Hand-over after the visit to a rehabilitation hospital.

They retrain walking after paraplegia, stroke and cerebral palsy. At present two therapists hold the patient up while a third moves the legs. They want a walking trainer: a powered exoskeleton for hips and knees, carried by a wheeled frame that lifts the patient and follows them over the floor.

What they need:

- Patients up to 100 kg, 1.50 to 1.90 m tall, 360 to 410 mm across the hips. One therapist fits the legs, in length steps of 10 mm or finer.
- The patient walks on their own feet, or is lifted until the feet hang at least 100 mm clear.
- Hips from 15° back to 90° forward, knees from straight to 80°. Walking pace 0.2 m/s.
- Patients will lean on it: 500 N on each hand grip, 400 N on the forearm supports.
- Three hours of training without a mains lead.
- It rolls straight through an opening 1,000 mm wide and 2,050 mm high, and is at most 1,300 mm long with the legs hanging.
- Mass 100 kg without the patient.
- The drives can be stopped from behind and beside the patient, and one failed contact must not keep them live. If the power fails, a hanging patient must still be let down.
- Level indoor floors. Everything that touches the patient comes off or wipes clean.

We expect to sell 200 a year. It should be middle-priced for powered clinic equipment: the hospital compares quotes, but will pay for a machine that lasts.

Our shop works in welded tube, sheet and machined aluminium. Moulding tools must stay simple at this volume, and the deburring tumbler takes nothing longer than 300 mm.

---

**What hangs where**

The patient is 1,000 N. Back unit, legs and carriage should add about 40 kg, so the lift sees roughly 1.4 kN. Thigh and shank are each about a quarter of stature, so I need some 370 to 470 mm of each.

An overhead hoist fails on height: a 1.90 m patient lifted 100 mm already reaches 2.0 m, which leaves 50 mm of the doorway for beam and hoist. A column on each side is too tight. At the widest pelvis setting the legs span 641 mm over their covers, and two 160 mm columns bring that to 961 mm, which leaves 39 mm for every gap at the legs and the doorway. So one column stands behind the patient on an arch, and the front stays open. The floor rails leave 740 mm between them, 49 mm outside each leg.

The base is 70 x 70 x 2 mm S235 tube, sawn and welded. With the load 450 mm ahead of the column, the arch carries 1,400 N x 0.45 m = 630 N m. Shared by two beams in torsion, that is 315,000 / (2 x 68² x 2) = 17 MPa. A patient leaning wholly on the grips raises the moment to 1,000 N x 0.81 m + 400 N x 0.45 m = 990 N m. Each post then bends at 495 N m / 12 cm³ = 41 MPa, and S235 yields at 235 MPa. The front wheels stand at 735 mm, well ahead of the patient. They are rigid, so that the frame tracks; the rear castors swivel and brake.

**A lift that stays covered**

A carriage wrapped round the column would leave the guides exposed beside the patient. I put them inside, on two 70 x 50 x 6 mm masts, and let four 12 mm fins reach out through two slots to the carriage bar. The masts' 6 mm wall is there for the rail screws: after a 1 mm milled seat, 5 mm of M5 thread remains. It makes each mast weigh about 9.5 kg. The seats are milled after welding, in one pass over the column, because welding pulls the masts out of line.

The load acts 428 mm ahead of the lift's screw, and the blocks are 290 mm apart on two rails: 1,400 x 428 / 290 / 2 = 1.0 kN per block, which a size 20 block, rated for over 10 kN, takes easily. A bought 3,000 N self-locking screw with 400 mm stroke has twice the force needed. It has a backup nut and a braked emergency lowering, worked by a knob at the back. Its upper pin measures how much weight is taken off the patient.

**Holding the pelvis**

Two groin straps carry the patient, from the back plate to a swivel lifting ring on each hip hanger. The ring is rated for 300 kg in any direction; a plain eye bolt would be weak against the straps' sideways pull. Chest and waist belts only steady the trunk. The back unit tilts 4.6° each way on a 12 mm pivot, between two knobs. The patient's 340 N m about that pivot puts 340 / 0.058 = 5.9 kN on the lower knob's M10 stud, so the tilt is set with the patient's weight off.

Each leg hangs from an L-shaped arm that slides 35 mm either way for width, while its hanger slides 80 mm for depth. The width screws are reached from behind, with the patient in place. With a leg held straight out the arm sees 500 N x 0.25 m from the strap, 90 N m from the hip drive and some 45 N m from the leg's weight. That is about 260 N m of torsion, near 290 MPa beside its slot. 6061 would yield, so the arms are 7075-T6, which yields near 500 MPa.

The armrests are 32 x 4 mm S355 tube. 500 N at the tip, with a lever of 0.602 m at the weld, gives 301 N m / 2.2 cm³ = 137 MPa in bending, and under 160 MPa with torsion. With 400 N on the forearm pad as well, 0.497 m from the weld, it is 227 MPa in bending and 253 MPa with torsion, under the steel's 355 MPa.

**Four equal joints**

With a patient's leg I estimate 41 N m at the hip in the stride, and 90 N m with the leg straight out. A linear actuator across the hip would have to swing through 129°. A 60 mm crank then falls to 26 mm of lever at the ends, and 120 N m would need 4.6 kN. A coaxial drive keeps its torque at every angle.

I choose a flat 0.66 N m motor and a 100:1 size 25 strain wave unit with its own crossed roller bearing. At 70% efficiency that is 0.66 x 100 x 0.7 = 46 N m continuous. Peaks are limited to 120 N m, under the gear's 157. The stride is covered. The leg held out is not a continuous load, so thermistors in winding and bridge limit how long it lasts.

In a 720 mm stride the knee's fastest sixteenth is 32°. At 160°/s that takes 0.20 s, so the stride takes 3.2 s and the pace is 0.22 m/s.

One link serves both thighs and both shanks: 800 a year of one milled 6061 piece. A slider runs in it, locked by a dog point screw in a row of holes at 10 mm pitch. A second screw station, offset by one and a half pitches, gives 5 mm steps. A friction clamp would allow any length, but could creep under the patient. A pinned dog on each link runs between urethane pads in the joint disc and stops the joint if the controller does not.

The ankle is unpowered. A spring of 15 N/mm, compressed 13 mm and acting 25 mm behind the pivot, lifts the toe with about 5 N m.

**Made at 200 a year**

Steel plate and most flat aluminium plates are laser-cut, the column's aluminium covers are laser-cut and folded, and the thick or stepped aluminium pieces are milled. Link covers, heel cups and back box are injection-moulded ABS with draft; the back box's side ports are drilled afterwards, so its tool needs no slides for them. The thigh shells are sheet bent hot, which needs only a form. Most small aluminium pieces that hands can reach are tumbled; links, sliders and carriage bar get chamfers in their milling programs.

**Power, stops and wiring**

The battery is 25.2 V and 10 Ah: 252 Wh at an average 80 W lasts 3.15 h. Two relays in series feed the drives. There are two stop buttons, on the column's back and on the side of the back box, each with two contacts. Each relay coil runs through its own contact of both, so either relay cuts the drives.

The trunk cables hang in a loop between the masts to follow the lift. They plug in behind a hatch in the back box. One cable runs to each hip and one on to each knee, carrying power and CAN.

**Putting it together**

The masts' inner faces are drilled before welding, since no drill reaches them later. Then come welding, milling of the rail seats, coating, castors, rails, lift, battery and covers; after that carriage, back unit, legs and armrests. Each drive is built and shimmed on the bench. Foam pads and liners go on hook-and-loop tape, so that they pull off for cleaning; glued on, they would have to be cleaned in place.

**Check against the brief**

- 100 kg patient, grip and forearm loads: to be tested. The sections worked above hold, but straps, screws and the lifting rings, which are pulled sideways, need a proof load on the whole machine.
- Stature: met, thigh 370 to 490 mm, shank 350 to 470 mm, in 5 mm steps. Whether one therapist can fit the legs alone has to be tried.
- Hip breadth: met, 320 to 460 mm between the hip discs.
- Feet clear: met with the pelvis level, to be tested with it tilted fully down. The hip rises to 1,180 mm, or 1,150 mm when tilted. With 470 mm of thigh and of shank and the toe sprung up, the heel hangs 1,040 mm below it. That leaves 140 mm, or 110 mm when tilted, less what the structure gives under the patient. That give has to be worked out; if it is over 10 mm, the lift must go higher.
- Joint angles: met, each joint by itself. The hip goes 21° back and 108° forward. The knee's stop is at 85°: with the shortest thigh and the calf shell set back the cuffs meet at about 93°, and a stop beyond that would let a failed controller crush the leg. The controller must also keep a heel off the arch and the column. If it fails there, a leg could be crushed too, so the power board checks joint angles and lift height for itself, and cuts the drives before a heel strikes; that has to be tested.
- Pace: to be tested. It is 0.22 m/s on paper, if the knee holds its full speed through that sixteenth.
- Three hours: missed once the battery ages, and to be tested with a new one. It is 3.15 h on paper, but at 80% of capacity the 202 Wh left last only 2.5 h. It must be 14 Ah: then 282 Wh are left, which still last 3.5 h. At the same width and thickness such a pack is about 294 mm long instead of 210, and its place between the power board and the lift's motor, with the leads that run there, has to be worked out.
- Doorway and length: met, 880 mm wide, 1,820 mm high, 1,143 mm long. A rear castor turned sideways sticks out past the rail, so the machine must be rolling straight.
- Mass: missed. I estimate 105 kg, with column covers of 1.2 mm aluminium; in steel they would add another 4 kg. The masts are the next place to save. Walls of 3 mm, with threaded strips for the rails, must bring each mast from 9.5 to about 6 kg. With 0.5 kg more battery that leaves 98.5 kg on paper; stiffness needs working out again, and the machine has to be weighed.
- Stops and lowering: to be tested. The circuit and the knob provide for both.
- Cleaning: met for foam pads and liners, which pull off their tapes once the belts are open. The heel pads and most belts and straps are fabric, screwed or riveted on, and the foam grips and insoles are glued; how well they all wipe clean is to be tested.
- Price: not costed, and it must be before release. Four strain wave units will weigh heavily in it.
- Life: not shown. The hours that gears, bearings and lift screw last, and fatigue at the armrest welds, have to be worked out.
- Moulding tools: open. The thigh covers' spout for the hip cable needs a slide; whether a drilled port with a bush, as at the knee, can replace it has to be settled before the tools are ordered.

Two weak spots remain. The joints have no brakes: when the supply drops, a raised leg sinks at an estimated 60 to 100°/s against a braking resistor. That could injure, so contacts that close without power must short the motor windings. Which contacts carry that current and fit in the 11 mm between drive board and joint cap has to be worked out, and the speed left has to be tested. And the lowest hip height with the pelvis level is 780 mm, above a wheelchair seat, so the patient has to be helped up before the legs go on. The instructions call for a patient hoist to do that, lest the patient fall; its legs have to be tried between the floor rails.

Three changes are not in the model below yet: the lighter masts, the 14 Ah battery and the contacts that short the windings. I will not release it until all three are made, the price, the life and the other open points above are worked out, and the proof load, the hoist trial and the other tests named above are passed.

design.py (build123d, millimetres) builds the pieces and their assembly, and ends with product, the parts list, where each made piece names the folder of its shop programs. Its other words: bodies: what moves as one, the first standing still; joins: how the copies of a body hold; joints: a tree, each at 0 in the pose drawn; stops: copies that meet at the end of a range; couples: gears, screws, belts and cables; rolls: how it runs on the floor; springs: their two ends; cables: drawn only; order: each copy with the way it comes from, and how far; show: about six seconds of the product at work; along: threaded on before the wire is fixed; carries: the load of its use; yearly: how many are made in a year; spec: the ratings, loads, sizes and flows of such a product; drives: what moves each axis; tools: tool points with their payload. Part 1 of 5:

FILE: design.py
"""Lower-limb gait exoskeleton on a wheeled lifting frame. The patient faces -x; the column stands at x = 0."""

import math
from bisect import bisect
from functools import cache
from itertools import accumulate

from build123d import *


# ---- Base ----
TUBE, TUBE_WALL, TUBE_R = 70, 2, 4
RAIL_Y, RAIL_Z, RAIL_FRONT, RAIL_REAR = 405, 165, -807, 189
RAIL_TOP = RAIL_Z + TUBE / 2
SHOULDER_Z, BEAM_SLOPE = 836, 24  # where the centre lines of post and beam meet
ARCH_BRACE_Z, ARCH_BRACE_LEAN = 709, 35
FOOT_BRACE_RUN = 198
VENT = 6.5
FRONT_CASTOR_X, REAR_CASTOR_X, CASTOR_TRAIL = -735, 120, 35
WHEEL_D, WHEEL_W = 100, 32
BUSH_D, BUSH_THREAD, BUSH_FLANGE_D, BUSH_FLANGE = 22, 20, 32, 3
BUSH_L = BUSH_FLANGE + TUBE - TUBE_WALL - 0.3  # welded to both walls of the rail, through its open end
CASTOR_TOP = RAIL_Z - TUBE / 2 - BUSH_FLANGE
CASTOR_PLATE_L, CASTOR_PLATE_T, NUT_PLATE_W, NUT_PLATE_T, TUBE_CAP_DEPTH = 122, 8, 40, 6.35, 10
CASTOR_SCREWS = [(x, y) for x in (-54, 54) for y in (-9, 9)]

# ---- Column ----
MAST_W, MAST_WALL, MAST_R, MAST_Y = 50, 6, 9, 68
MAST_OUT, MAST_IN = MAST_Y + MAST_W / 2, MAST_Y - MAST_W / 2
MAST_FOOT, MAST_HEAD, END_PLATE = 815, 1812, 4.76
COLUMN_FRONT, COLUMN_REAR, SEAM_X, SEAM_GAP = -86, 74, 8, 0.6
COLUMN_FOOT, COLUMN_HEAD = 793, MAST_HEAD + END_PLATE
SKIN, SKIN_BEND, EDGE_BREAK = 1.21, 2, 0.3
SEAM_SCREW_X, SEAM_SCREW_Z = 9, [860 + 183 * k for k in range(6)]
SLOT_Y, SLOT_W, SLOT_FOOT, SLOT_HEAD = 26, 16, 884, 1686
BEAM_NOTCH_W, BEAM_NOTCH_FOOT, BEAM_NOTCH_HEAD = 78, 932, 1018
LID_SCREWS = [(x, y) for x in (-70, 50) for y in (-80, 80)]
TIE_T, TIE_W, TIE_FOOT, TIE_HEAD = 4.76, 160, 1040, 1470
HANDLE_D, HANDLE_WALL, HANDLE_BEND, HANDLE_Y, HANDLE_REAR, HANDLE_Z = 30, 2, 50, -150, 312, (1078, 1364)
PLUG_L, PLUG_DEPTH = 20, 3.5
KEYPAD_X, KEYPAD_Z, GLAND_X, GLAND_Z = -47, 1305, 56, 1239
PENDANT_AT, PENDANT_L = (98, -122, 1256), 140
CORD_D, COIL_D, COIL_PITCH, CORD_LEAVES = 3.5, 12, 6, (*PENDANT_AT[:2], 1272)
CORD_WAY = [(GLAND_X, -MAST_OUT - SKIN - 22, GLAND_Z), (58, -136, 1226), (66, -165, 1165), (86, -174, 1090), (98, -170, 1062), (108, -150, 1053), (116, -130, 1063), (120, -128, 1095),
            (114, -150, 1150),
            (90, -168, 1260), (72, -174, 1350), (70, -169, 1380), (72, -150, 1388), (78, -131, 1378), (88, -124, 1340), CORD_LEAVES]  # round both bars of the handle
STOP_Z, MAIN_SWITCH_Z, CHARGE_Z, CHARGE_Y = 1560, 1505, 1010, -62
BATTERY_L, BATTERY_W, BATTERY_T, BATTERY_Z = 210, 136, 26, 1180
BATTERY_SCREWS = [(u, v) for u in (-BATTERY_L / 2 - 8, BATTERY_L / 2 + 8) for v in (-30, 30)]
POWER_BOARD_Z = 1400

LIFT_DOWN, LIFT_UP = 280, 120
GUIDE_Y, GUIDE_FOOT, GUIDE_L, GUIDE_PITCH = 64, 880, 820, 60  # size 20 profile rail
GUIDE_W, GUIDE_H, BLOCK_W, BLOCK_L, BLOCK_H = 20, 17.5, 44, 77.5, 30
GUIDE_HOLES = [20 + GUIDE_PITCH * k for k in range(14)]
SEAT_DEPTH, SEAT_RUN_OUT, SEAT_CORNER = 1, 12, 8
BLOCK_HOLES = [(u, v) for u in (-18, 18) for v in (-16, 16)]
SLIDE_Z, SLIDE_L, SLIDE_W, SLIDE_T, BLOCK_SPAN = 1355, 370, 172, 12, 290
SEAT_X = SEAT_DEPTH - TUBE / 2
SLIDE_BACK = SEAT_X - BLOCK_H
FIN_L, FIN_W, FIN_H, FIN_SPAN = 100, 12, 20, 270
FIN_HOLES = [20 * k for k in range(-2, 3)]
ACTUATOR_X, LOWER_PIN_Z, CLOSED_LENGTH, PIN_D, EYE_W = -22, 835, 550, 10, 20
UPPER_PIN_Z = LOWER_PIN_Z + CLOSED_LENGTH + LIFT_DOWN
GEAR_CASE_REAR, RELEASE_Z, RELEASE_D, RELEASE_PULL = 88, 876, 28, 10
YOKE_W, YOKE_WEB, YOKE_FOOT, YOKE_HEAD = 50, 18, 1440, 17
YOKE_SCREWS = [(z, y) for z in (1455, 1515) for y in (-12, 12)]
CLEVIS_L, CLEVIS_W, CLEVIS_SCREW_Y = 30, 72, 29
LIMIT_Z = (UPPER_PIN_Z - LIFT_DOWN, UPPER_PIN_Z + LIFT_UP)  # the switches sense the steel end of the load pin
KEEPER_OFFSET, LOAD_PIN_FLAT = 10, 6.4
TRUNK_Z, TRUNK_HOLE, TRUNK_SAG, CLIP_Z, CLIP_SCREW_X = 1287, 12.5, 28, 1478, 20
TRUNK_CLIP = {"trunk power": (6, 8), "trunk bus": (3, 0)}  # diameter, and x in the clip

# ---- Carriage ----
BAR_W, BAR_T, BAR_FOOT, BAR_HEAD = 70, 28, 1075, 1540
BAR_BACK = SLIDE_BACK - SLIDE_T - FIN_H
BAR_FRONT = BAR_BACK - BAR_T
BONDING_Z = 1140  # the screw for the equipotential lead
TILT_X, TILT_Z, TILT_RANGE, PIVOT_D, KNOB_X, KNOB_D, KNOB_TURNS = -110, 1095, 4.6, 12, -168, 54, 3.5
FORK_T, FORK_ARM, FORK_GAP, FORK_NOSE, FORK_BRIDGE, TONGUE_END, TONGUE_T, PIVOT_L = 30, 14.35, 0.5, -186, -146, -272, 20, 100
JAW_W, JAW_REACH, JAW_BACK, LOWER_JAW, UPPER_JAW = 60, -184, -142, (1050, 1074), (1116, 1132)
JAW_SCREWS = [(1123, -17), (1123, 17), (1109, 0)]
LAP_SCREWS = [(x, y) for x in (-216, -198) for y in (-22, 22)]
ARM_PIVOT_X, ARM_PIVOT_Y, ARM_BRACKET_Z, ARM_BRACKET_FOOT = -148, 55, (1205, 1255), 1140
ARM_BRACKET_SCREWS = [(1150, -20), (1150, 20), (1240, -12), (1240, 12)]
ARM_POST_D, ARM_POST_H, ARM_SPIGOT_D, ARM_SPIGOT_L, ARM_POST_FLAT, ARM_WASHER_T, ARM_BOSS_D = 44, 48, 32, 49, 11, 6, 48
ARM_SCREW_Z, ARM_SCREW_SUNK = (1217, 1239), 2
ARM_D, ARM_WALL, ARM_Z, ARM_Y, ARM_SPLAY, ARM_BEND, ARM_TIP, ARM_RISE = 32, 4, 1288, 357, 57, 100, -808, 3
GRIP_D, GRIP_L = 38, 158
PAD_X, PAD_L, PAD_W, PAD_SEAT, PAD_CLAMP_L, PAD_CLAMP_W = -615, 184, 100, 24, 52, 42
PAD_SCREWS = [(x, y) for x in (-9, 9) for y in (-14, 14)]
PAD_CLAMP_SCREWS, PAD_CLAMP_DROP = (-18, 0, 18), 25

# ---- Back unit and pelvis ----
PLATE, THIN_PLATE = 9.53, 3.04
BACK_X, BACK_W, BACK_FOOT, BACK_HEAD = -285, 204, 1000, 1388
BOX_WALL, DRAFT = 2.5, 1.5
WALL_FILLET, RIB_FILLET = 1.3, 0.7  # inside corners of the mouldings, between walls and at the roots of ribs and bosses
BOX_ROWS = [(988, 108, 36), (1040, 111, 41), (1088, 112, 46), (1120, 113, 57), (1205, 113, 57), (1240, 112.5, 51), (1330, 110, 47), (1400, 107, 38)]  # height, half width, depth
BOX_SCREWS = [(z, y) for z in (1020, 1374) for y in (-85, 85)]
LEG_PLUG_Z, LEG_PLUG_X, BOX_STOP_Z, CONTROLLER_Z = 1074, -264, 1222, 1310
HATCH_Z, HATCH_H, HATCH_W, HATCH_SEAT, HATCH_T, HATCH_LEDGE, HATCH_HOLE = 1304, 118, 160, 40, 3, (5, 12), 22
HATCH_CORNER, HATCH_GAP = 7, 1.4  # it lies flat inside the fillet of its seat
HATCH_SCREWS = [(u, v) for u in (-48, 48) for v in (-73, 73)]
ANGLE_W, ANGLE_T, ANGLE_H = 70, 16, 90
ANGLE_SCREWS = [(z, y) for z in (1140, 1176) for y in (-20, 20)]
PELVIS_Z, PELVIS_H, PELVIS_T, PELVIS_BEND, PELVIS_OUT, PELVIS_IN, PELVIS_PLAY = 1159, 50, 12.7, 26, 235, 38, 0.4
CROSS_RAIL_L, CROSS_RAIL_H, CROSS_RAIL_FLOOR, CROSS_RAIL_LIP, WIDTH_CLAMP_T = 320, 76, 13, 8, 12.7
CROSS_RAIL_SCREWS = [(z, y) for z in (-31.5, 31.5) for y in (-85, -48, 48, 85)]
WIDTH_SCREWS, WIDTH_TRAVEL, DEPTH_SCREWS, DEPTH_TRAVEL, CLAMP_SLOT = (124, 143), 35, (-8, 30), 80, 9
PELVIS_BACK = BACK_X - CROSS_RAIL_FLOOR
PELVIS_NOSE, NOSE_L = 22, 52  # ahead of the hip; its lower edge slopes, to leave a gap over the raised thigh
HANGER_W, HANGER_NECK, HANGER_LIP = 86, 40, 8
BELT_T, WAIST_Z, WAIST_W, CHEST_Z, CHEST_W, BUCKLE_BAR, WEBBING_W = 6, 1163, 56, 1262, 72, 22, 50
BELT_SCREWS = [(u, v) for u in (12, 32) for v in (-12, 12)]
BELT_START, BELT_PLATE_T = 12, 1.52
GROIN_T, GROIN_Y, GROIN_Z = 4, 34, 1286
HARNESS_EYE_Z, HARNESS_EYE_OUT, HARNESS_EYE_H = 1174, 13, 18
TAPE_T = 2  # hook-and-loop tape, closed
PAD_TAPE, PAD_TAPE_PLAY = (45, 16), 1.5  # on these the foam pads and liners pull off
BACKREST_T, BACKREST_FOOT, BACKREST_KNEE, BACKREST_LEAN, BACKREST_L, BACKREST_W, BACKREST_WAIST = 4.76, 1333, 1401, 17, 150, 180, 140
BACKREST_SCREWS = [(z, y) for z in (1345, 1375) for y in (-40, 40)]
SHOULDER_Y, SHOULDER_SPLAY, SHOULDER_W, SHOULDER_T = 58, 14, 56, 10
SHOULDER_RIVETS, HARNESS_HOLE = [(12, -14), (12, 14)], 5.2
SACRAL_PAD, BACK_PAD = (988, 1220, 66), (1225, 1428, 60)  # foot, head, thickness
CUSHION_W = 216

# ---- Legs. In a link's frame X runs down the limb, Y to the rear (left leg), Z outward from the inner face of the joint discs ----
HIP_X, HIP_Y, HIP_Z = -490, 195, 1060
THIGH, THIGH_RANGE, SHANK, SHANK_RANGE = 405, (370, 490), 410, (350, 470)
HIP_POSE, KNEE_POSE = {"left": 16, "right": 5}, {"left": 33, "right": 54}
HIP_RANGE, KNEE_RANGE, ANKLE_RANGE, OVERRUN = (-21, 108), (-2, 84), (-25, 15), 1  # the knee stops before the cuffs can meet; the controller stops sooner where a heel would meet the arch
DISC_D, DISC_T = 106, 11
STOP_ANGLES = {"hip": (-HIP_RANGE[1] - OVERRUN, OVERRUN - HIP_RANGE[0]), "knee": (KNEE_RANGE[0], KNEE_RANGE[1] + OVERRUN)}  # the straight knee has no overrun
STOP_R, STOP_ROOT, STOP_FLOOR, BUFFER_L, BUFFER_T = 51, 44.5, 2, 11, 5
DOG_W, DOG_FOOT, STOP_PIN_X, STOP_PIN_D, PIN_TIGHT = 12, (58.5, 76, 24), 65, 8, 0.03
DOG_SCREWS = [(69, -17), (69, 17)]
LINK_Z, LINK_FLOOR, LINK_TOP, LINK_HEAD_D, LINK_W, LINK_L, LINK_BORE = 12, 21, 33, 113, 78, 280, 90
CHANNEL_START, CHANNEL_W, SLIDER_W, SLIDER_PLAY, SLIDER_REACH = 64, 60, 42, 0.1, 65
SLIDER_IN, SLIDER_OUT, SLIDER_Z = LINK_FLOOR + SLIDER_PLAY, LINK_TOP - SLIDER_PLAY, (LINK_FLOOR + LINK_TOP) / 2
RISER = (-82, -66)
TRAVEL_PIN_X, TRAVEL_PIN_D, LENGTH_SCREW_X, LENGTH_SCREW_L = 222, 8, 264, 30
INDEX_PITCH, INDEX_D, INDEX_DEPTH, DOG_POINT = 10, 5.6, 3.5, (5.5, 4)  # for the dog point of ISO 4028 M8
LENGTH_STATIONS = (LENGTH_SCREW_X, LENGTH_SCREW_X - 1.5 * INDEX_PITCH)  # the second gives the half steps
CHANNEL_SCREWS = [(x, y) for x in (105, 190, 273) for y in (-25.5, 25.5)]
COVER_BOSS_TOP = {68: 61, 232: 51}
COVER_SCREWS = [(x, y) for x in COVER_BOSS_TOP for y in (-35, 35)]
CUFF_X, CUFF_HOLES = (151, 207), (-18, -6, 6, 18)  # the cuffs are set fore and aft in steps of 12
COVER_D, COVER_RIM, COVER_SHOULDER, COVER_TOP, COVER_FLAT_D, COVER_WALL = 120, 19, 56, 90, 84, 2.5
COVER_ROWS = [(12, 55, 80), (38, 50, 77), (62, 44, 71), (95, 42.5, 66), (160, 42.5, 63), (228, 42.5, 60), (262, 40, 56), (286, 36, 52)]  # along, half width, top
BEZEL_D, BEZEL_T, CAP_D, CAP_T = 79, 3.5, 72, 1.52
HIP_CABLE_AT, CABLE_D, KNEE_CABLE_Z, KNEE_PORT_D = (49, 57), 7, 45, 12.7
KNEE_PORTS = {"thigh": ((262, 38.7, 42), (0.14, 1, 0.22)), "shank": ((107, 41.4, 45), (0, 1, 0.12))}  # the mouth on the cover, and the way it faces
SIGHT_SLOT = (74, 112, 38, 43)  # in the front of each cover

# ---- Joint drive. The gear's faces are those of a size 25 hat-type strain wave unit ----
RATIO, GEAR_D, GEAR_CIRCLE, GEAR_SCREWS, SPLINE_D, SPLINE_CIRCLE, SPLINE_SCREWS = 100, 110, 102, 12, 85, 77, 16
SPLINE_Z, INNER_RING_Z, OUTER_RING_Z, HAT_Z, HAT_BORE, RACE_D = (9, 19), (19, 36), (21, 38), (38, 42), 58, 88
FLANGE_TOP, MOTOR_FLOOR, HOUSING_D, HOUSING_TOP, HUB_D, HUB_END = 48, 45, 82, 68, 32, 26
STATOR_D, STATOR_Z, ROTOR_D, ROTOR_BORE, ROTOR_Z, AIR_GAP = 69, (49, 61), 44, 30, (48, 62), 0.4
BEARING_BORE, BEARING_D, BEARING_W, BEARING_Z = 15, 24, 5, (37, 64)  # 6802
JOURNAL_D = BEARING_BORE + 0.006  # k5
WAVE_BORE, WAVE_FLAT, WAVE_Z, SHAFT_BORE, SHAFT_END = 14, 6.2, (10, 22), 7, 69.5
BORE_SEAL_D, BORE_SEAL_W = 10, 2
SHIELD_TOP, SHIM_T, SPACER_CIRCLE, SPACER_L = 71, 0.3, 76, 5
LEAD_NOTCH_W, LEAD_NOTCH_Z, LEAD_Z = 14, 61.5, 63.6
SENSE_D, SENSE_Z, MAGNET_T = 6, (3, 71), 2.5
SENSE_HOLE = SENSE_D - PIN_TIGHT  # the encoder shaft is pressed into its disc, so that it stands true in the rotor's bore
# The rotor's encoder ring has as many poles as the motor, so its field has died away on the axis; no steel comes near the output magnet.
RING_MAGNET, RING_Z, CARRIER_D, CARRIER_DEPTH = (22, 32, 1.5), 72, 10, 5
O_CORD, O_DEPTH, O_WIDTH, DISC_O_BORE, HUB_O_BORE = 1.5, 1.15, 2, 66, 55
BOARD_T, DRIVE_BOARD_D, BOARD_L, BOARD_W = 1.6, 84, 130, 90
BOARD_HOLES = [(u, v) for u in (5 - BOARD_L / 2, BOARD_L / 2 - 5) for v in (5 - BOARD_W / 2, BOARD_W / 2 - 5)]
# Where the plugs enter each board: the mouth, and the way it faces in degrees (None: upright).
DRIVE_PLUGS = {"power A": (35, 7.5, 0), "power B": (35, -7.5, 0), "bus A": (32, 18.5, 0), "bus B": (32, -18.5, 0), "motor": (-28, 0, 180), "thermistor": (-36, 13, 180)}
POWER_PLUGS = {"battery": (-65, 22, 180), "actuator": (-65, -24, 180), "actuator encoder": (-65, -8, 180), "hand control": (10, 45, 90), "lower limit": (22, 45, 90),
               "upper limit": (33, 45, 90),
               "key pad": (44, 45, 90), "main switch": (65, 0, 0), "stop": (65, 14, 0), "trunk power": (14, -45, 270), "trunk bus": (31, -45, 270)}
CONTROLLER_PLUGS = {"trunk power": (26, -24, None), "trunk bus": (26, -14, None), "load pin": (40, -14, None), "left power": (-44, -45, 270), "right power": (44, -45, 270),
                    "left bus": (-31, -45, 270), "right bus": (31, -45, 270), "stop": (-20, -45, 270)}

# ---- Cuffs, ankle and foot ----
BAND_W, BAND_T, BAND_BEND, BAND_REACH, BAND_SIDE, BAND_BACK, SHELL_T, LINER_T, STRAP_T = 16, 7.94, 68, 70, 14, 20, 3, 8, 6
BAND_ROOT_W, BAND_HOLES, CALF_HOLES = 24, (-6, 18, 42), CUFF_HOLES[:3]
THIGH_SHELL_X, THIGH_SHELL_LOW, THIGH_WING, THIGH_STRAP_W = (68, 293), 139, 12, 66
CALF_SHELL_X, CALF_T, CALF_BEND, CALF_BACK, CALF_REACH, SHIN_STRAP_W = (83, 222), 4.76, 40, 60, 13, 56
STRAP_X, STRAP_LAP = (112, 179), 22  # the thigh has the lower strap only
BUCKLE_SCREWS, BUCKLE_SCREW_Y, BUCKLE_TAB_T, BUCKLE_JAW, STRAP_END = (-8, 8), 33, 4, (54, 76), 44  # ahead of the link's middle
STRAP_RIVET, RIVET_HOLE = 12, 4.2
CUFF_STRAP_RIVETS = [(STRAP_RIVET, v) for v in (-17, 0, 17)]
ANKLE_T, ANKLE_POCKET, ANKLE_PIN_D, ANKLE_BUSH_D, STIRRUP_T, STIRRUP_W = 16, 8.3, 10, 12, 7.8, 20
ANKLE_OUTLINE = [(-62, -21, 3), (24, -21, 3), (24, 0, 20), (16, 35.5, 6), (-62, 43, 3)]
ANKLE_WINDOW, WINDOW_DEPTH, ANKLE_SCREWS, LUG_SCREW, LUG_SCREW_SUNK = (-57, -25, -11, 14, 4), 3, [(-49, 2), (-33, 2)], (-19, -13), 2.5
STIRRUP_HUB, ANKLE_WASHER, WASHER_SEAT = 28, (14, 26, 1.5), 1.3
ANKLE_SHIM = (19, 26, 0.5)  # DIN 988, behind the outer thrust washer
SPRING_Y, SPRING_SEAT, SPRING_ROOF, SPRING_D, SPRING_WIRE, SPRING_COILS, SPRING_FREE = 25, 8, -59, 14, 2.5, 17, 80
FOOT_DROP, FOOT_Z, FOOT_W, TOE, HEEL, FOOT_PLATE_T, SOLE_T, TREAD_PITCH, TREAD_DEPTH = 70, -40, 110, -200, 78, 4.76, 8, 11, 2.5
CUP_FRONT, CUP_FLOOR, CUP_RIM, CUP_HEEL, CUP_WALL, CUP_DRAFT = -120, 9, 27, 56, 4.2, 0.6
CUP_FILLET = 1.5  # between floor and wall
FOOT_BRACKET_W, FOOT_BRACKET_H, STIRRUP_CAP_T, STIRRUP_END, STIRRUP_SCREW_Z = 34, 25, 6.35, 0.5, 12.5
FOOT_TONGUE_W, FOOT_TONGUE_T = 56, 6
FOOT_SCREWS = [(x, y) for x in (-20, 20) for y in (-38, 38)]
CUP_SCREWS = [(x, y) for x in (-100, 42) for y in (-25, 25)]
FOOT_STRAP_X, FOOT_STRAP_Z, FOOT_STRAP_W, FOOT_STRAP_LEAN, FOOT_TAPE_Z = -68, 7, 52, 15, 16
FOOT_STRAP_RIVETS = [(STRAP_RIVET, v) for v in (-8, 8)]
HEEL_PAD_T, HEEL_PAD_Z, HEEL_RIVET_Z, HEEL_RIVET_ANGLE = 4, (13, 53), (26, 42), 45

PITCH = {3: 0.5, 4: 0.7, 5: 0.8, 6: 1, 8: 1.25, 10: 1.5, 12: 1.75}
CLEAR = {3: 3.4, 4: 4.5, 5: 5.5, 6: 6.6, 8: 9, 10: 11}
CAP_HEAD = {3: (5.5, 2.5), 4: (7, 3), 5: (8.5, 4), 6: (10, 5), 8: (13, 6)}  # ISO 4762: head, key
COUNTERBORE = {3: 6.2, 4: 7.8, 5: 9.5, 6: 11, 8: 14}
WASHER_M8 = (8.4, 16, 1.6)  # ISO 7089
UP, DOWN, FRONT, REAR, LEFT, RIGHT = (0, 0, 1), (0, 0, -1), (-1, 0, 0), (1, 0, 0), (0, -1, 0), (0, 1, 0)
CUT = Mode.SUBTRACT


# ---- Sketches and features ----
def sin(a):
    return math.sin(math.radians(a))


def cos(a):
    return math.cos(math.radians(a))


def tan(a):
    return math.tan(math.radians(a))


def polar(r, a):
    return r * cos(a), r * sin(a)


def swung(point, angle):
    return point[0] * cos(angle) - point[1] * sin(angle), point[0] * sin(angle) + point[1] * cos(angle)


def circle_of(d, count, first=0.0):
    return [polar(d / 2, first + 360 * k / count) for k in range(count)]


def outline(corners):
    """A sketch from corners (u, v), or (u, v, radius) where the corner is rounded."""
    points, ends, edges = [Vector(*c[:2]) for c in corners], [], []
    for k, (corner, p) in enumerate(zip(corners, points)):
        a, b = (points[k - 1] - p).normalized(), (points[(k + 1) % len(points)] - p).normalized()
        r, half = corner[2] if len(corner) > 2 else 0, a.get_angle(b) / 2
        ends.append((p + a * (r / tan(half)), p + (a + b).normalized() * (r / sin(half) - r), p + b * (r / tan(half))) if r else (p, None, p))
    for (first, middle, last), following in zip(ends, ends[1:] + ends[:1]):
        if middle is not None:
            edges.append(Edge.make_three_point_arc(first, middle, last))
        if (following[0] - last).length > 1e-6:
            edges.append(Edge.make_line(last, following[0]))
    return Face(Wire(edges))


def rectangle(u0, u1, v0, v1, r=0):
    return outline([(u0, v0, r), (u1, v0, r), (u1, v1, r), (u0, v1, r)])


def disc(d, u=0, v=0):
    return Face(Wire.make_circle(d / 2, Plane((u, v, 0))))


def hexagon(across):
    return outline(circle_of(across / cos(30), 6))


def keyhole(d, width, length, blend, way=1):
    """A disc that runs out through two blends into a bar along X."""
    r, h = d / 2, width / 2
    centre = Vector(math.sqrt((r + blend) ** 2 - (h + blend) ** 2), h + blend)
    touch, neck = centre * (r / (r + blend)), Vector(centre.X, h)
    middle = centre + ((touch + neck) / 2 - centre).normalized() * blend
    p = lambda v, s: (way * v.X, s * v.Y)
    edges = [Edge.make_three_point_arc(p(touch, 1), (-way * r, 0), p(touch, -1)), Edge.make_line((way * length, -h), (way * length, h))]
    for s in (1, -1):
        edges += [Edge.make_three_point_arc(p(touch, s), p(middle, s), p(neck, s)), Edge.make_line(p(neck, s), (way * length, s * h))]
    return Face(Wire(edges))


def pad(sketch, start, end, plane=Plane.XY, mode=Mode.ADD):
    """Extrudes a sketch between two heights above a plane."""
    extrude(plane.offset(start) * sketch, amount=end - start, dir=plane.z_dir, mode=mode)


def turned(profile, mode=Mode.ADD):
    """Revolves corners (radius, height) about Z."""
    revolve(Plane.XZ * outline(profile), Axis.Z, mode=mode)


def holes(points, along, d, depth, counterbore=None, countersink=None, blind_thread=False):
    """Holes that start at points. A thread is drawn at its major diameter; a blind one ends in the tap drill's hole."""
    steps = [(d / 2, 0), (d / 2, depth), (0, depth)]
    if blind_thread:
        core, end = (d - PITCH[d]) / 2, depth + 2 * PITCH[d]
        steps = [*steps[:2], (core, depth), (core, end), (0, end + core / tan(59))]
    if counterbore:
        steps = [(counterbore[0] / 2, 0), (counterbore[0] / 2, counterbore[1]), (d / 2, counterbore[1]), *steps[1:]]
    if countersink:
        steps = [(countersink / 2, 0), (d / 2, (countersink - d) / 2), *steps[1:]]
    tool = Solid.revolve(Plane.XZ * outline([(0, 0), *steps]), 360, Axis.Z)
    add([tool.moved(Plane(p, z_dir=along).location) for p in points], mode=CUT)


def sunk(size, deeper=0.3):
    """The counterbore that hides a cap screw's head."""
    return COUNTERBORE[size], size + deeper


def at_height(points, z):
    return [(x, y, z) for x, y in points]


def flats(runs, t):
    """A strip starts along X on z = 0; runs are lengths and bends (angle, inner radius) in turn. The plane of each flat's underside, at its start."""
    plane, found = Plane.XY, []
    for run in runs:
        if isinstance(run, tuple):
            angle, r = run
            pivot = plane.origin + plane.z_dir * (r + t if angle > 0 else -r)
            spin = lambda v: v.rotate(Axis.Y, -angle)
            plane = Plane(pivot + spin(plane.origin - pivot), spin(plane.x_dir), spin(plane.z_dir))
        else:
            found.append(plane)
            plane = Plane(plane.origin + plane.x_dir * run, plane.x_dir, plane.z_dir)
    return found


def strip(runs, t, y0, y1, corners=(0, 0)):
    """The bent strip between y0 and y1; corners: the radii of its outline at the first and the last end."""
    planes, lengths, edges = flats(runs, t), runs[::2], []
    for z in (0, t):
        for k, (plane, length) in enumerate(zip(planes, lengths)):
            end = plane.from_local_coords((length, y0, z))
            edges.append(Edge.make_line(plane.from_local_coords((0, y0, z)), end))
            if k + 1 < len(planes):
                edges.append(Edge.make_tangent_arc(end, plane.x_dir, planes[k + 1].from_local_coords((0, y0, z))))
    edges += [Edge.make_line(plane.from_local_coords((u, y0, 0)), plane.from_local_coords((u, y0, t))) for plane, u in ((planes[0], 0), (planes[-1], lengths[-1]))]
    extrude(Face(Wire(edges)), amount=y1 - y0, dir=RIGHT)
    for plane, u, way, r in ((planes[0], 0, 1, corners[0]), (planes[-1], lengths[-1], -1, corners[1])):
        for y, side in ((y0, 1), (y1, -1)) if r else ():
            ear = rectangle(u - way, u + way * r, y - side, y + side * r) - disc(2 * r, u + way * r, y + side * r)
            pad(ear, -0.5, t + 0.5, plane, CUT)


def pierce(plane, points, d, t):
    """Holes through one flat of a strip."""
    holes([plane.from_local_coords((u, v, t)) for u, v in points], -plane.z_dir, d, t)


def brush_edges(sheet):
    """Rounds the cut edges of a cover on both its faces; round holes lie under a head or a bezel."""
    cut = sheet.faces().filter_by(lambda face: face.area < SKIN * face.outer_wire().length)
    rims = {edge for face in sheet.faces() - cut for edge in face.edges()}
    fillet([edge for edge in cut.edges() if edge in rims and not edge.is_closed], EDGE_BREAK)


def box_tube(w, h, wall, r, length, start=0, end=0):
    """Tube along Z from 0, w along X. start, end: mitres, which lengthen the +X side at the end and shorten it at the start."""
    pad(rectangle(-w / 2, w / 2, -h / 2, h / 2, r), -w, length + w)
    pad(rectangle(wall - w / 2, w / 2 - wall, wall - h / 2, h / 2 - wall, r - wall), -w, length + w, mode=CUT)
    split(bisect_by=Plane((0, 0, 0), z_dir=(-sin(start), 0, cos(start))), keep=Keep.TOP)
    split(bisect_by=Plane((0, 0, length), z_dir=(-sin(end), 0, cos(end))), keep=Keep.BOTTOM)


def round_tube(points, d, wall, bend):
    """Tube bent through corner points."""
    with BuildLine() as path:
        FilletPolyline(*points, radius=bend)
    start = Plane(points[0], z_dir=Vector(points[1]) - Vector(points[0]))
    sweep(start * (disc(d) - disc(d - 2 * wall)), path.wire())


def cushion(levels):
    """A soft pad lofted through rounded rectangles (height, u0, u1, half width, radius)."""
    loft([Plane.XY.offset(z) * rectangle(u0, u1, -half, half, r) for z, u0, u1, half, r in levels])


def section(x, half, foot, top, n):
    """Half a superellipse across X that stands on the height foot; n says how full it is. Its sides lean in by the draft."""
    turns = [k * math.pi / 400 for k in range(401)]
    rises = [(top - foot) * abs(math.sin(t)) ** (2 / n) if 0 < k < 400 else 0 for k, t in enumerate(turns)]
    fine = [Vector(x, (half - rise * tan(DRAFT)) * math.copysign(abs(math.cos(t)) ** (2 / n), math.cos(t)), foot + rise) for t, rise in zip(turns, rises)]
    run = [0, *accumulate((b - a).length for a, b in zip(fine, fine[1:]))]
    spots = [(bisect(run, s := run[-1] * k / 20) - 1, s) for k in range(1, 20)]
    points = [fine[0], *(fine[i] + (fine[i + 1] - fine[i]) * ((s - run[i]) / (run[i + 1] - run[i])) for i, s in spots), fine[-1]]
    crown = Edge.make_spline(points, [Vector(0, -sin(DRAFT), way * cos(DRAFT)) * (run[-1] / 20) for way in (1, -1)], parameters=list(range(21)), scale=False)
    return Wire([crown, Edge.make_line(fine[-1], fine[0])])


def even(rows, count=26):
    """Rows at even steps, on curves that pass through the given ones and never overshoot them."""
    steps = [math.dist(a, b) for a, b in zip(rows, rows[1:])]
    rates = [[(v - u) / h for u, v in zip(a, b)] for a, b, h in zip(rows, rows[1:], steps)]
    slopes = [rates[0], *([2 * p * q / (p + q) if p * q > 0 else 0 for p, q in zip(a, b)] for a, b in zip(rates, rates[1:])), rates[-1]]
    out = []
    for i in range(count):
        s, k = i * sum(steps) / (count - 1), 0
        while k < len(steps) - 1 and s > steps[k]:
            s, k = s - steps[k], k + 1
        t, h = s / steps[k], steps[k]
        out.append([(1 + 2 * t) * (1 - t) ** 2 * a + t * (1 - t) ** 2 * h * p + t * t * (3 - 2 * t) * b + t * t * (t - 1) * h * q for a, b, p,
                    q in zip(rows[k], rows[k + 1], slopes[k], slopes[k + 1])])
    return out


def hull(rows, foot, n, wall=0.0, edges=(0, 0), count=26):
    """A smooth half body along X through rows (x, half width, top); edges round its ends. With wall: the room inside it, open below."""
    rows = [(x + wall * ((k == 0) - (k == len(rows) - 1)), half - wall, top - wall) for k, (x, half, top) in enumerate(rows)]
    for way, edge in zip((1, -1), edges):
        (x, half, top), *rest = rows[::way]
        r = edge - wall
        rows = ([(x + way * r * (1 - cos(a)), half - r * (1 - sin(a)), top - r * (1 - sin(a))) for a in (20, 45, 70, 90)] + rest)[::way] if edge else rows
    body = Solid.make_loft([section(x, half, foot - bool(wall), top, n) for x, half, top in even(rows, count)])
    first, last, lean = rows[0][0] + 0.1, rows[-1][0] - 0.1, 100 * tan(DRAFT)
    return body & Solid.extrude(Plane.XZ.offset(-200) * outline([(first, foot - 2), (last, foot - 2), (last - lean, foot + 98), (first + lean, foot + 98)]), (0, -400, 0))


def tapered(sketch, start, end, grow):
    """A boss or rib between two heights; sketch(k) gives its outline grown by k, which is grow at the end."""
    return Solid.make_loft([Plane.XY.offset(z) * sketch(k).outer_wire() for z, k in ((start, 0), (end, grow))])


def rounded_end(solid, end, r, axis=Axis.Z):
    """The solid with the rim of its first (0) or last (-1) face along the axis rounded."""
    return solid.fillet(r, solid.faces().sort_by(axis)[end].edges())


def insert_core(thread, x, y, start, end):
    """The tapered hole in a boss, at whose mouth a threaded insert is melted in; it is about 0.3 under the insert's knurl."""
    r = (thread + 0.75) / 2
    return Solid.make_cone(r, r - (end - start) * tan(0.6), end - start, Plane((x, y, start)))


# ---- Base ----
BEAM_L = (RAIL_Y - MAST_OUT) / cos(BEAM_SLOPE)
SHOULDER_MITRE = (90 - BEAM_SLOPE) / 2
ARCH_BRACE_L = (SHOULDER_Z - TUBE / 2 / cos(BEAM_SLOPE) + TUBE / 2 * tan(BEAM_SLOPE) - ARCH_BRACE_Z) / (cos(ARCH_BRACE_LEAN) - sin(ARCH_BRACE_LEAN) * tan(BEAM_SLOPE))
FRAME_TUBES = {  # length on the centre line, and the mitres at start and end
    "rail": (RAIL_REAR - RAIL_FRONT, 0, 0),
    "post": (SHOULDER_Z - RAIL_TOP, 0, SHOULDER_MITRE),
    "beam": (BEAM_L, -SHOULDER_MITRE, BEAM_SLOPE),
    "arch brace": (ARCH_BRACE_L, 90 - ARCH_BRACE_LEAN, -BEAM_SLOPE - ARCH_BRACE_LEAN),
    "foot brace": (FOOT_BRACE_RUN / cos(45), -45, 45),
}


@cache
def make_floor_rail():
    """Runs along Z from its front end; +X is its top."""
    with BuildPart() as rail:
        box_tube(TUBE, TUBE, TUBE_WALL, TUBE_R, *FRAME_TUBES["rail"])
        holes([(-TUBE / 2, 0, REAR_CASTOR_X - RAIL_FRONT)], REAR, BUSH_D + 0.5, TUBE_WALL)
        holes([(-TUBE / 2, y, FRONT_CASTOR_X + x - RAIL_FRONT) for x, y in CASTOR_SCREWS], REAR, CLEAR[6], TUBE_WALL)
        holes([(-TUBE / 2, 0, FRONT_CASTOR_X - RAIL_FRONT)], REAR, 13, TUBE_WALL)  # the nut plate's plug weld
        holes([(TUBE / 2, 0, x - RAIL_FRONT) for x in (0, -TUBE / 2 - FOOT_BRACE_RUN)], FRONT, VENT, TUBE_WALL)  # vents for welding
    return rail.part


@cache
def make_post():
    with BuildPart() as post:
        box_tube(TUBE, TUBE, TUBE_WALL, TUBE_R, *FRAME_TUBES["post"])
        holes([(-TUBE / 2, 0, ARCH_BRACE_Z - RAIL_TOP)], REAR, VENT, TUBE_WALL)
    return post.part


@cache
def make_arch_beam():
    with BuildPart() as beam:
        box_tube(TUBE, TUBE, TUBE_WALL, TUBE_R, *FRAME_TUBES["beam"])
    return beam.part


@cache
def make_arch_brace():
    with BuildPart() as brace:
        box_tube(TUBE, TUBE, TUBE_WALL, TUBE_R, *FRAME_TUBES["arch brace"])
    return brace.part


@cache
def make_foot_brace():
    with BuildPart() as brace:
        box_tube(TUBE, TUBE, TUBE_WALL, TUBE_R, *FRAME_TUBES["foot brace"])
    return brace.part


@cache
def make_castor_bush():
    with BuildPart() as bush:
        turned([(0, 0), (BUSH_FLANGE_D / 2, 0), (BUSH_FLANGE_D / 2, BUSH_FLANGE), (BUSH_D / 2, BUSH_FLANGE), (BUSH_D / 2, BUSH_L - 1), (BUSH_D / 2 - 1, BUSH_L), (0, BUSH_L)])
        holes([(0, 0, 0)], UP, 12, BUSH_THREAD, blind_thread=True)
    return bush.part


@cache
def make_castor_nut_plate():
    with BuildPart() as plate:
        pad(rectangle(-CASTOR_PLATE_L / 2, CASTOR_PLATE_L / 2, -NUT_PLATE_W / 2, NUT_PLATE_W / 2, 4), 0, NUT_PLATE_T)
        holes(at_height(CASTOR_SCREWS, 0), UP, 6, NUT_PLATE_T)
    return plate.part


@cache
def make_tube_cap():
    inside = TUBE / 2 - TUBE_WALL
    with BuildPart() as cap:
        pad(rectangle(-TUBE / 2, TUBE / 2, -TUBE / 2, TUBE / 2, TUBE_R), 0, 3)
        chamfer(cap.edges().group_by(Axis.Z)[-1], 1)
        pad(rectangle(-inside, inside, -inside, inside, TUBE_R - TUBE_WALL), -TUBE_CAP_DEPTH, 0)
        pad(rectangle(2 - inside, inside - 2, 2 - inside, inside - 2, 2), -TUBE_CAP_DEPTH, 0, mode=CUT)
    return cap.part


@cache
def make_wheel():
    with BuildPart() as wheel:
        r, w = WHEEL_D / 2, WHEEL_W / 2
        turned([(6.05, -w), (14, -w), (16, 6 - w), (r - 16, 6 - w), (r - 14, -w), (r, -w, 8), (r, w, 8), (r - 14, w), (r - 16, w - 6), (16, w - 6), (14, w), (6.05, w)])
    return wheel.part


@cache
def make_rigid_castor():
    """Fork with wheel guards; four screws in its top plate keep it in line with the rail."""
    axle, gap = WHEEL_D / 2 - CASTOR_TOP, WHEEL_W / 2 + 0.3
    with BuildPart() as fork:
        pad(outline([(-54, 0), (-50, -62), (-30, axle - 20), (30, axle - 20), (50, -62), (54, 0)]), -gap - 8, gap + 8, Plane.XZ)
        pad(rectangle(-60, 60, -120, -5), -gap, gap, Plane.XZ, CUT)
        for side in (1, -1):
            pad(rectangle(-47, 47, axle - 46, axle + 57, 46), side * (gap + 4), side * (gap + 14), Plane.XZ)
        fillet([e for e in fork.edges() if abs(abs(e.center().Y) - gap - 14) < 0.01], 3)
        pad(disc(12, 0, axle), -gap, gap, Plane.XZ)
        pad(rectangle(-CASTOR_PLATE_L / 2, CASTOR_PLATE_L / 2, -gap - 8, gap + 8, 6), BUSH_FLANGE - CASTOR_PLATE_T, BUSH_FLANGE)
        holes(at_height(CASTOR_SCREWS, BUSH_FLANGE), DOWN, CLEAR[6], CASTOR_PLATE_T)
    return fork.part


@cache
def make_castor_stem():
    with BuildPart() as stem:
        turned([(0, 15), (6, 15), (6, 0), (27, 0), (29, -5), (29, -8), (8, -8), (8, -14.2), (18, -14.2), (18, -18), (0, -18)])
    return stem.part


@cache
def make_swivel_fork():
    """Pressed fork with its brake pedal; the origin is the root of the stem."""
    axle, gap = WHEEL_D / 2 - CASTOR_TOP, WHEEL_W / 2 + 0.3
    with BuildPart() as fork:
        pad(outline([(-34, -10), (CASTOR_TRAIL - 4, axle - 26, 12), (CASTOR_TRAIL + 26, -34), (CASTOR_TRAIL + 26, -16), (30, -10)]), -gap - 6, gap + 6, Plane.XZ)
        pad(rectangle(-60, 120, -120, -14), -gap - 3, gap + 3, Plane.XZ, CUT)
        pad(disc(64), -14, -8.1)
        holes([(0, 0, -8)], DOWN, 16.1, 7)
        pad(outline([(CASTOR_TRAIL + 16, -14), (104, -33), (108, -42), (104, -43), (100, -37), (CASTOR_TRAIL + 16, -20)]), -gap - 4, gap + 4, Plane.XZ)
        for side in (1, -1):
            pad(disc(20, CASTOR_TRAIL, axle), side * gap, side * (gap + 6), Plane.XZ)
            pad(Pos(CASTOR_TRAIL, axle) * hexagon(13), side * (gap + 6), side * (gap + 11), Plane.XZ)
        pad(disc(12, CASTOR_TRAIL, axle), -gap, gap, Plane.XZ)
    return fork.part


# ---- Column ----
def mast(side):
    """Stands on its origin, in the product's directions. The seats of both rails, and the shoulders that align them, are milled in one pass over the welded column."""
    with BuildPart() as tube:
        box_tube(TUBE, MAST_W, MAST_WALL, MAST_R, MAST_HEAD - MAST_FOOT)
        outer, inward, outward = side * MAST_W / 2, (0, -side, 0), (0, side, 0)
        shoulder, foot = side * (GUIDE_Y + GUIDE_W / 2 - MAST_Y), GUIDE_FOOT - MAST_FOOT
        pad(rectangle(-side * MAST_W, shoulder, foot - SEAT_RUN_OUT, foot + GUIDE_L + SEAT_RUN_OUT, SEAT_CORNER), -TUBE / 2, SEAT_X, Plane.YZ, CUT)
        holes([(SEAT_X, side * (GUIDE_Y - MAST_Y), foot + z) for z in GUIDE_HOLES], REAR, 5, MAST_WALL - SEAT_DEPTH)
        holes([(SEAM_X + x, outer, z - MAST_FOOT) for x in (-SEAM_SCREW_X, SEAM_SCREW_X) for z in SEAM_SCREW_Z], inward, 3, MAST_WALL)
        if side < 0:
            holes([(SEAM_X, outer, z - MAST_FOOT) for z in HANDLE_Z], inward, HANDLE_D + 0.5, MAST_WALL)
            holes([(SEAM_X, -outer, z - MAST_FOOT) for z in HANDLE_Z], outward, CLEAR[8], MAST_WALL)
            holes([(ACTUATOR_X, -outer, z + dz - MAST_FOOT) for z in LIMIT_Z for dz in (-14, 14)], outward, 3, MAST_WALL)
        else:
            holes([(CLIP_SCREW_X, -outer, CLIP_Z - MAST_FOOT)], outward, 3, MAST_WALL)
    return tube.part


@cache
def make_left_mast():
    return mast(-1)


@cache
def make_right_mast():
    return mast(1)


def end_plate():
    pad(rectangle(COLUMN_FRONT + SKIN + 1, COLUMN_REAR - SKIN - 1, -MAST_OUT + 0.5, MAST_OUT - 0.5, 3), 0, END_PLATE)


@cache
def make_column_floor():
    with BuildPart() as plate:
        end_plate()
        holes([(ACTUATOR_X, y, 0) for y in (-CLEVIS_SCREW_Y, CLEVIS_SCREW_Y)], UP, CLEAR[6], END_PLATE)
    return plate.part


@cache
def make_column_head():
    with BuildPart() as plate:
        end_plate()
        pad(rectangle(-58, 40, -30, 30, 8), 0, END_PLATE, mode=CUT)
        holes(at_height(LID_SCREWS, 0), UP, 3, END_PLATE)
    return plate.part


@cache
def make_column_lid():
    with BuildPart() as lid:
        pad(rectangle(COLUMN_FRONT, COLUMN_REAR, -MAST_OUT - SKIN, MAST_OUT + SKIN, SKIN_BEND + SKIN), 0, SKIN)
        holes(at_height(LID_SCREWS, 0), UP, CLEAR[3], SKIN)
        brush_edges(lid)
    return lid.part


@cache
def make_tie_plate():
    """Ties the masts, and carries battery and power board. X runs up from its foot."""
    with BuildPart() as plate:
        pad(rectangle(0, TIE_HEAD - TIE_FOOT, -TIE_W / 2, TIE_W / 2, 4), 0, TIE_T)
        pad(rectangle(BATTERY_Z - TIE_FOOT - 85, BATTERY_Z - TIE_FOOT + 85, -30, 30, 12), 0, TIE_T, mode=CUT)
        holes([(BATTERY_Z - TIE_FOOT + u, v, 0) for u, v in BATTERY_SCREWS], UP, 4, TIE_T)
        holes([(POWER_BOARD_Z - TIE_FOOT + u, v, 0) for u, v in BOARD_HOLES], UP, 3, TIE_T)
    return plate.part


def cover_runs(depth):
    leg = depth - SEAM_GAP / 2 - SKIN - SKIN_BEND
    return [leg, (90, SKIN_BEND), 2 * (MAST_OUT - SKIN_BEND), (90, SKIN_BEND), leg]


FRONT_COVER_RUNS, REAR_COVER_RUNS = cover_runs(SEAM_X - COLUMN_FRONT), cover_runs(COLUMN_REAR - SEAM_X)


def column_cover(runs, notch, handle_side):
    """A channel whose first flat starts at the seam; Y is the height above the column's foot."""
    planes = flats(runs, SKIN)
    strip(runs, SKIN, 0, COLUMN_HEAD - COLUMN_FOOT)
    for plane, seam, way in ((planes[0], 0, 1), (planes[2], runs[4], -1)):
        pierce(plane, [(seam + way * (SEAM_SCREW_X - SEAM_GAP / 2), z - COLUMN_FOOT) for z in SEAM_SCREW_Z], CLEAR[3] + 0.2, SKIN)
        pad(rectangle(seam - way * 5, seam + way * notch, BEAM_NOTCH_FOOT - COLUMN_FOOT, BEAM_NOTCH_HEAD - COLUMN_FOOT, 3), 0, SKIN, plane, CUT)
        if way == handle_side:
            pierce(plane, [(seam - way * SEAM_GAP / 2, z - COLUMN_FOOT) for z in HANDLE_Z], HANDLE_D + 1.5, SKIN)
    return planes


@cache
def make_front_cover():
    with BuildPart() as cover:
        near, face, far = column_cover(FRONT_COVER_RUNS, BEAM_NOTCH_W / 2 + SEAM_X, 1)
        middle, leg, lift = FRONT_COVER_RUNS[2] / 2, FRONT_COVER_RUNS[0], MAST_FOOT - END_PLATE - COLUMN_FOOT - 1
        for y in (-SLOT_Y, SLOT_Y):
            pad(rectangle(middle + y - SLOT_W / 2, middle + y + SLOT_W / 2, SLOT_FOOT - COLUMN_FOOT, SLOT_HEAD - COLUMN_FOOT, SLOT_W / 2), 0, SKIN, face, CUT)
        pierce(near, [(SEAM_X - SEAM_GAP / 2 - KEYPAD_X, KEYPAD_Z - COLUMN_FOOT)], 6, SKIN)
        pad(outline([(leg - 42, 0), (leg - 6, lift), (leg + 9, lift), (leg + 9, 0)]), -1, 2 * MAST_OUT + 5, near, CUT)  # the front stands clear of the feet
        brush_edges(cover)
    return cover.part


@cache
def make_rear_cover():
    with BuildPart() as cover:
        far, face, near = column_cover(REAR_COVER_RUNS, BEAM_NOTCH_W / 2 - SEAM_X, -1)
        middle = REAR_COVER_RUNS[2] / 2
        pierce(near, [(COLUMN_REAR - SKIN - SKIN_BEND - GLAND_X, GLAND_Z - COLUMN_FOOT)], 12.4, SKIN)
        pierce(face, [(middle, STOP_Z - COLUMN_FOOT)], 22.4, SKIN)  # standard 22 mm panel hole
        pierce(face, [(middle - CHARGE_Y, CHARGE_Z - COLUMN_FOOT)], 8.3, SKIN)
        pierce(face, [(middle, RELEASE_Z - COLUMN_FOOT)], RELEASE_D + 4, SKIN)
        pad(Pos(middle, MAIN_SWITCH_Z - COLUMN_FOOT) * rectangle(-9.6, 9.6, -6.45, 6.45), 0, SKIN, face, CUT)
        for k in range(6):  # vents behind the power board
            pad(Pos(middle, POWER_BOARD_Z - COLUMN_FOOT - 30 + 12 * k) * rectangle(-40, 40, -1.5, 1.5, 1.5), 0, SKIN, face, CUT)
        brush_edges(cover)
    return cover.part


HANDLE_ROOT = -MAST_IN - MAST_WALL
HANDLE_PATH = [(x, y, z) for z, way in ((0, 1), (HANDLE_Z[1] - HANDLE_Z[0], -1)) for x, y in [(0, 0), (0, HANDLE_Y - HANDLE_ROOT), (HANDLE_REAR - SEAM_X, HANDLE_Y - HANDLE_ROOT)][::way]]


@cache
def make_push_handle():
    with BuildPart() as handle:
        round_tube(HANDLE_PATH, HANDLE_D, HANDLE_WALL, HANDLE_BEND)
    return handle.part


@cache
def make_handle_plug():
    r = HANDLE_D / 2 - HANDLE_WALL - 0.1
    with BuildPart() as plug:
        turned([(4, 0), (r - 1, 0), (r, 1), (r, PLUG_L - 1), (r - 1, PLUG_L), (4, PLUG_L)])
    return plug.part


# ---- Lift ----
@cache
def make_guide_rail():
    with BuildPart() as rail:
        w = GUIDE_W / 2
        pad(outline([(-w, 0), (w, 0), (w, 6), (w - 2.5, 8.5), (w - 2.5, 11), (w, 13.5), (w, GUIDE_H), (-w, GUIDE_H), (-w, 13.5), (2.5 - w, 11), (2.5 - w, 8.5), (-w, 6)]), 0, GUIDE_L,
            Plane.YZ)
        holes([(x, 0, GUIDE_H) for x in GUIDE_HOLES], DOWN, 6, GUIDE_H, (9.5, 8.5))
    return rail.part


@cache
def make_guide_block():
    with BuildPart() as block:
        w = GUIDE_W / 2 + 0.03
        pad(rectangle(-BLOCK_W / 2, BLOCK_W / 2, 4.6, BLOCK_H), -BLOCK_L / 2, BLOCK_L / 2, Plane.YZ)
        pad(outline([(-w, 0), (w, 0), (w, 6), (w - 2.5, 8.5), (w - 2.5, 11), (w, 13.5), (w, GUIDE_H + 0.03), (-w, GUIDE_H + 0.03), (-w, 13.5), (2.5 - w, 11), (2.5 - w, 8.5), (-w, 6)]),
            -BLOCK_L, BLOCK_L, Plane.YZ, CUT)
        holes(at_height(BLOCK_HOLES, BLOCK_H), DOWN, 5, 8)
    return block.part


FIN_PLACES = [(u, v) for u in (-FIN_SPAN / 2, FIN_SPAN / 2) for v in (-SLOT_Y, SLOT_Y)]
FIN_SCREWS = [(u + du, v) for u, v in FIN_PLACES for du in FIN_HOLES]
BLOCK_PLACES = [(u, v) for v in (-GUIDE_Y, GUIDE_Y) for u in (-BLOCK_SPAN / 2, BLOCK_SPAN / 2)]
BLOCK_SCREWS = [(u + du, v + dv) for u, v in BLOCK_PLACES for du, dv in BLOCK_HOLES]


@cache
def make_slide_plate():
    """X runs up, Z to the front."""
    with BuildPart() as plate:
        l, w, waist, pad_end = SLIDE_L / 2, SLIDE_W / 2, 40, BLOCK_SPAN / 2 - BLOCK_L / 2
        half = [(-l, -w, 6), (-pad_end, -w, 12), (-pad_end + 40, -waist, 20), (pad_end - 40, -waist, 20), (pad_end, -w, 12), (l, -w, 6)]
        pad(outline(half + [(-u, -v, r) for u, v, r in half]), 0, SLIDE_T)
        holes(at_height(BLOCK_SCREWS, SLIDE_T), DOWN, CLEAR[5], SLIDE_T, sunk(5, 0.5))
        holes(at_height(FIN_SCREWS, SLIDE_T), DOWN, 6, SLIDE_T)
        holes([(z - SLIDE_Z, y, SLIDE_T) for z, y in YOKE_SCREWS], DOWN, 8, SLIDE_T)
        holes([(TRUNK_Z - SLIDE_Z, SLOT_Y, SLIDE_T)], DOWN, TRUNK_HOLE, SLIDE_T)
    return plate.part

@cache
def make_fin():
    with BuildPart() as fin:
        pad(rectangle(-FIN_L / 2, FIN_L / 2, -FIN_W / 2, FIN_W / 2, 4), 0, FIN_H)
        holes([(u, 0, FIN_H) for u in FIN_HOLES], DOWN, CLEAR[6], FIN_H)
    return fin.part


@cache
def make_lift_yoke():
    """X runs up from its foot, Z back from the slide plate."""
    pin, reach = UPPER_PIN_Z - YOKE_FOOT, ACTUATOR_X - SLIDE_BACK
    with BuildPart() as yoke:
        pad(rectangle(0, pin + YOKE_HEAD, -YOKE_W / 2, YOKE_W / 2, 4), 0, YOKE_WEB)
        for side in (1, -1):
            pad(outline([(pin - YOKE_HEAD, side * (EYE_W / 2 + 0.3)), (pin + YOKE_HEAD, side * (EYE_W / 2 + 0.3)), (pin + YOKE_HEAD, side * YOKE_W / 2, 4),
                         (pin - YOKE_HEAD, side * YOKE_W / 2)]), YOKE_WEB, reach + 14)
        pad(rectangle(pin - YOKE_HEAD, pin + YOKE_HEAD, -EYE_W / 2 - 1, EYE_W / 2 + 1), YOKE_WEB, reach - 12.15)  # keeps the rod's eye square
        holes([(pin, -YOKE_W / 2, reach)], RIGHT, PIN_D, YOKE_W)
        holes([(pin, -YOKE_W / 2, reach - KEEPER_OFFSET)], RIGHT, 4, 9.5, blind_thread=True)
        holes([(z - YOKE_FOOT, y, YOKE_WEB) for z, y in YOKE_SCREWS], DOWN, CLEAR[8], YOKE_WEB, sunk(8))
    return yoke.part


@cache
def make_actuator_clevis():
    pin = LOWER_PIN_Z - MAST_FOOT
    with BuildPart() as clevis:
        pad(rectangle(-CLEVIS_L / 2, CLEVIS_L / 2, -CLEVIS_W / 2, CLEVIS_W / 2, 4), 0, 10)
        pad(rectangle(-CLEVIS_L / 2, CLEVIS_L / 2, -EYE_W, EYE_W), 0, pin + 12)
        pad(rectangle(-CLEVIS_L, CLEVIS_L, -EYE_W / 2 - 0.3, EYE_W / 2 + 0.3), 6, pin + 12, mode=CUT)
        holes([(0, -EYE_W, pin)], RIGHT, PIN_D, 2 * EYE_W)
        holes([(0, y, 10) for y in (-CLEVIS_SCREW_Y, CLEVIS_SCREW_Y)], DOWN, 6, 10)
    return clevis.part


ROD_L, PISTON_L = 460, 20  # from the upper eye to the far end of the nut


@cache
def make_actuator_body():
    """Gear case, motor and outer tube; the origin is the lower eye."""
    floor = CLOSED_LENGTH - ROD_L
    with BuildPart() as body:
        pad(outline([(-12, 17), (-12, -12, 12), (12, -12, 12), (12, 17)]), -EYE_W / 2, EYE_W / 2, Plane.XZ)
        pad(rectangle(-26, GEAR_CASE_REAR, -34, 34, 24), 17, 65)
        pad(disc(58, 56), 65, 160)
        fillet(body.edges().group_by(Axis.Z)[-1], 6)
        pad(disc(40), 65, floor + LIFT_DOWN + LIFT_UP + PISTON_L + 12)
        pad(disc(34.1), floor, floor + LIFT_DOWN + LIFT_UP + PISTON_L, mode=CUT)
        pad(disc(28.1), floor, CLOSED_LENGTH, mode=CUT)
        holes([(0, -EYE_W / 2, 0)], RIGHT, PIN_D + 0.1, EYE_W)
        holes([(GEAR_CASE_REAR, 0, RELEASE_Z - LOWER_PIN_Z)], FRONT, 8.1, 20)
        holes([(GEAR_CASE_REAR - 30, 0, RELEASE_Z - LOWER_PIN_Z)], REAR, 12.1, 4 + RELEASE_PULL)
    return body.part
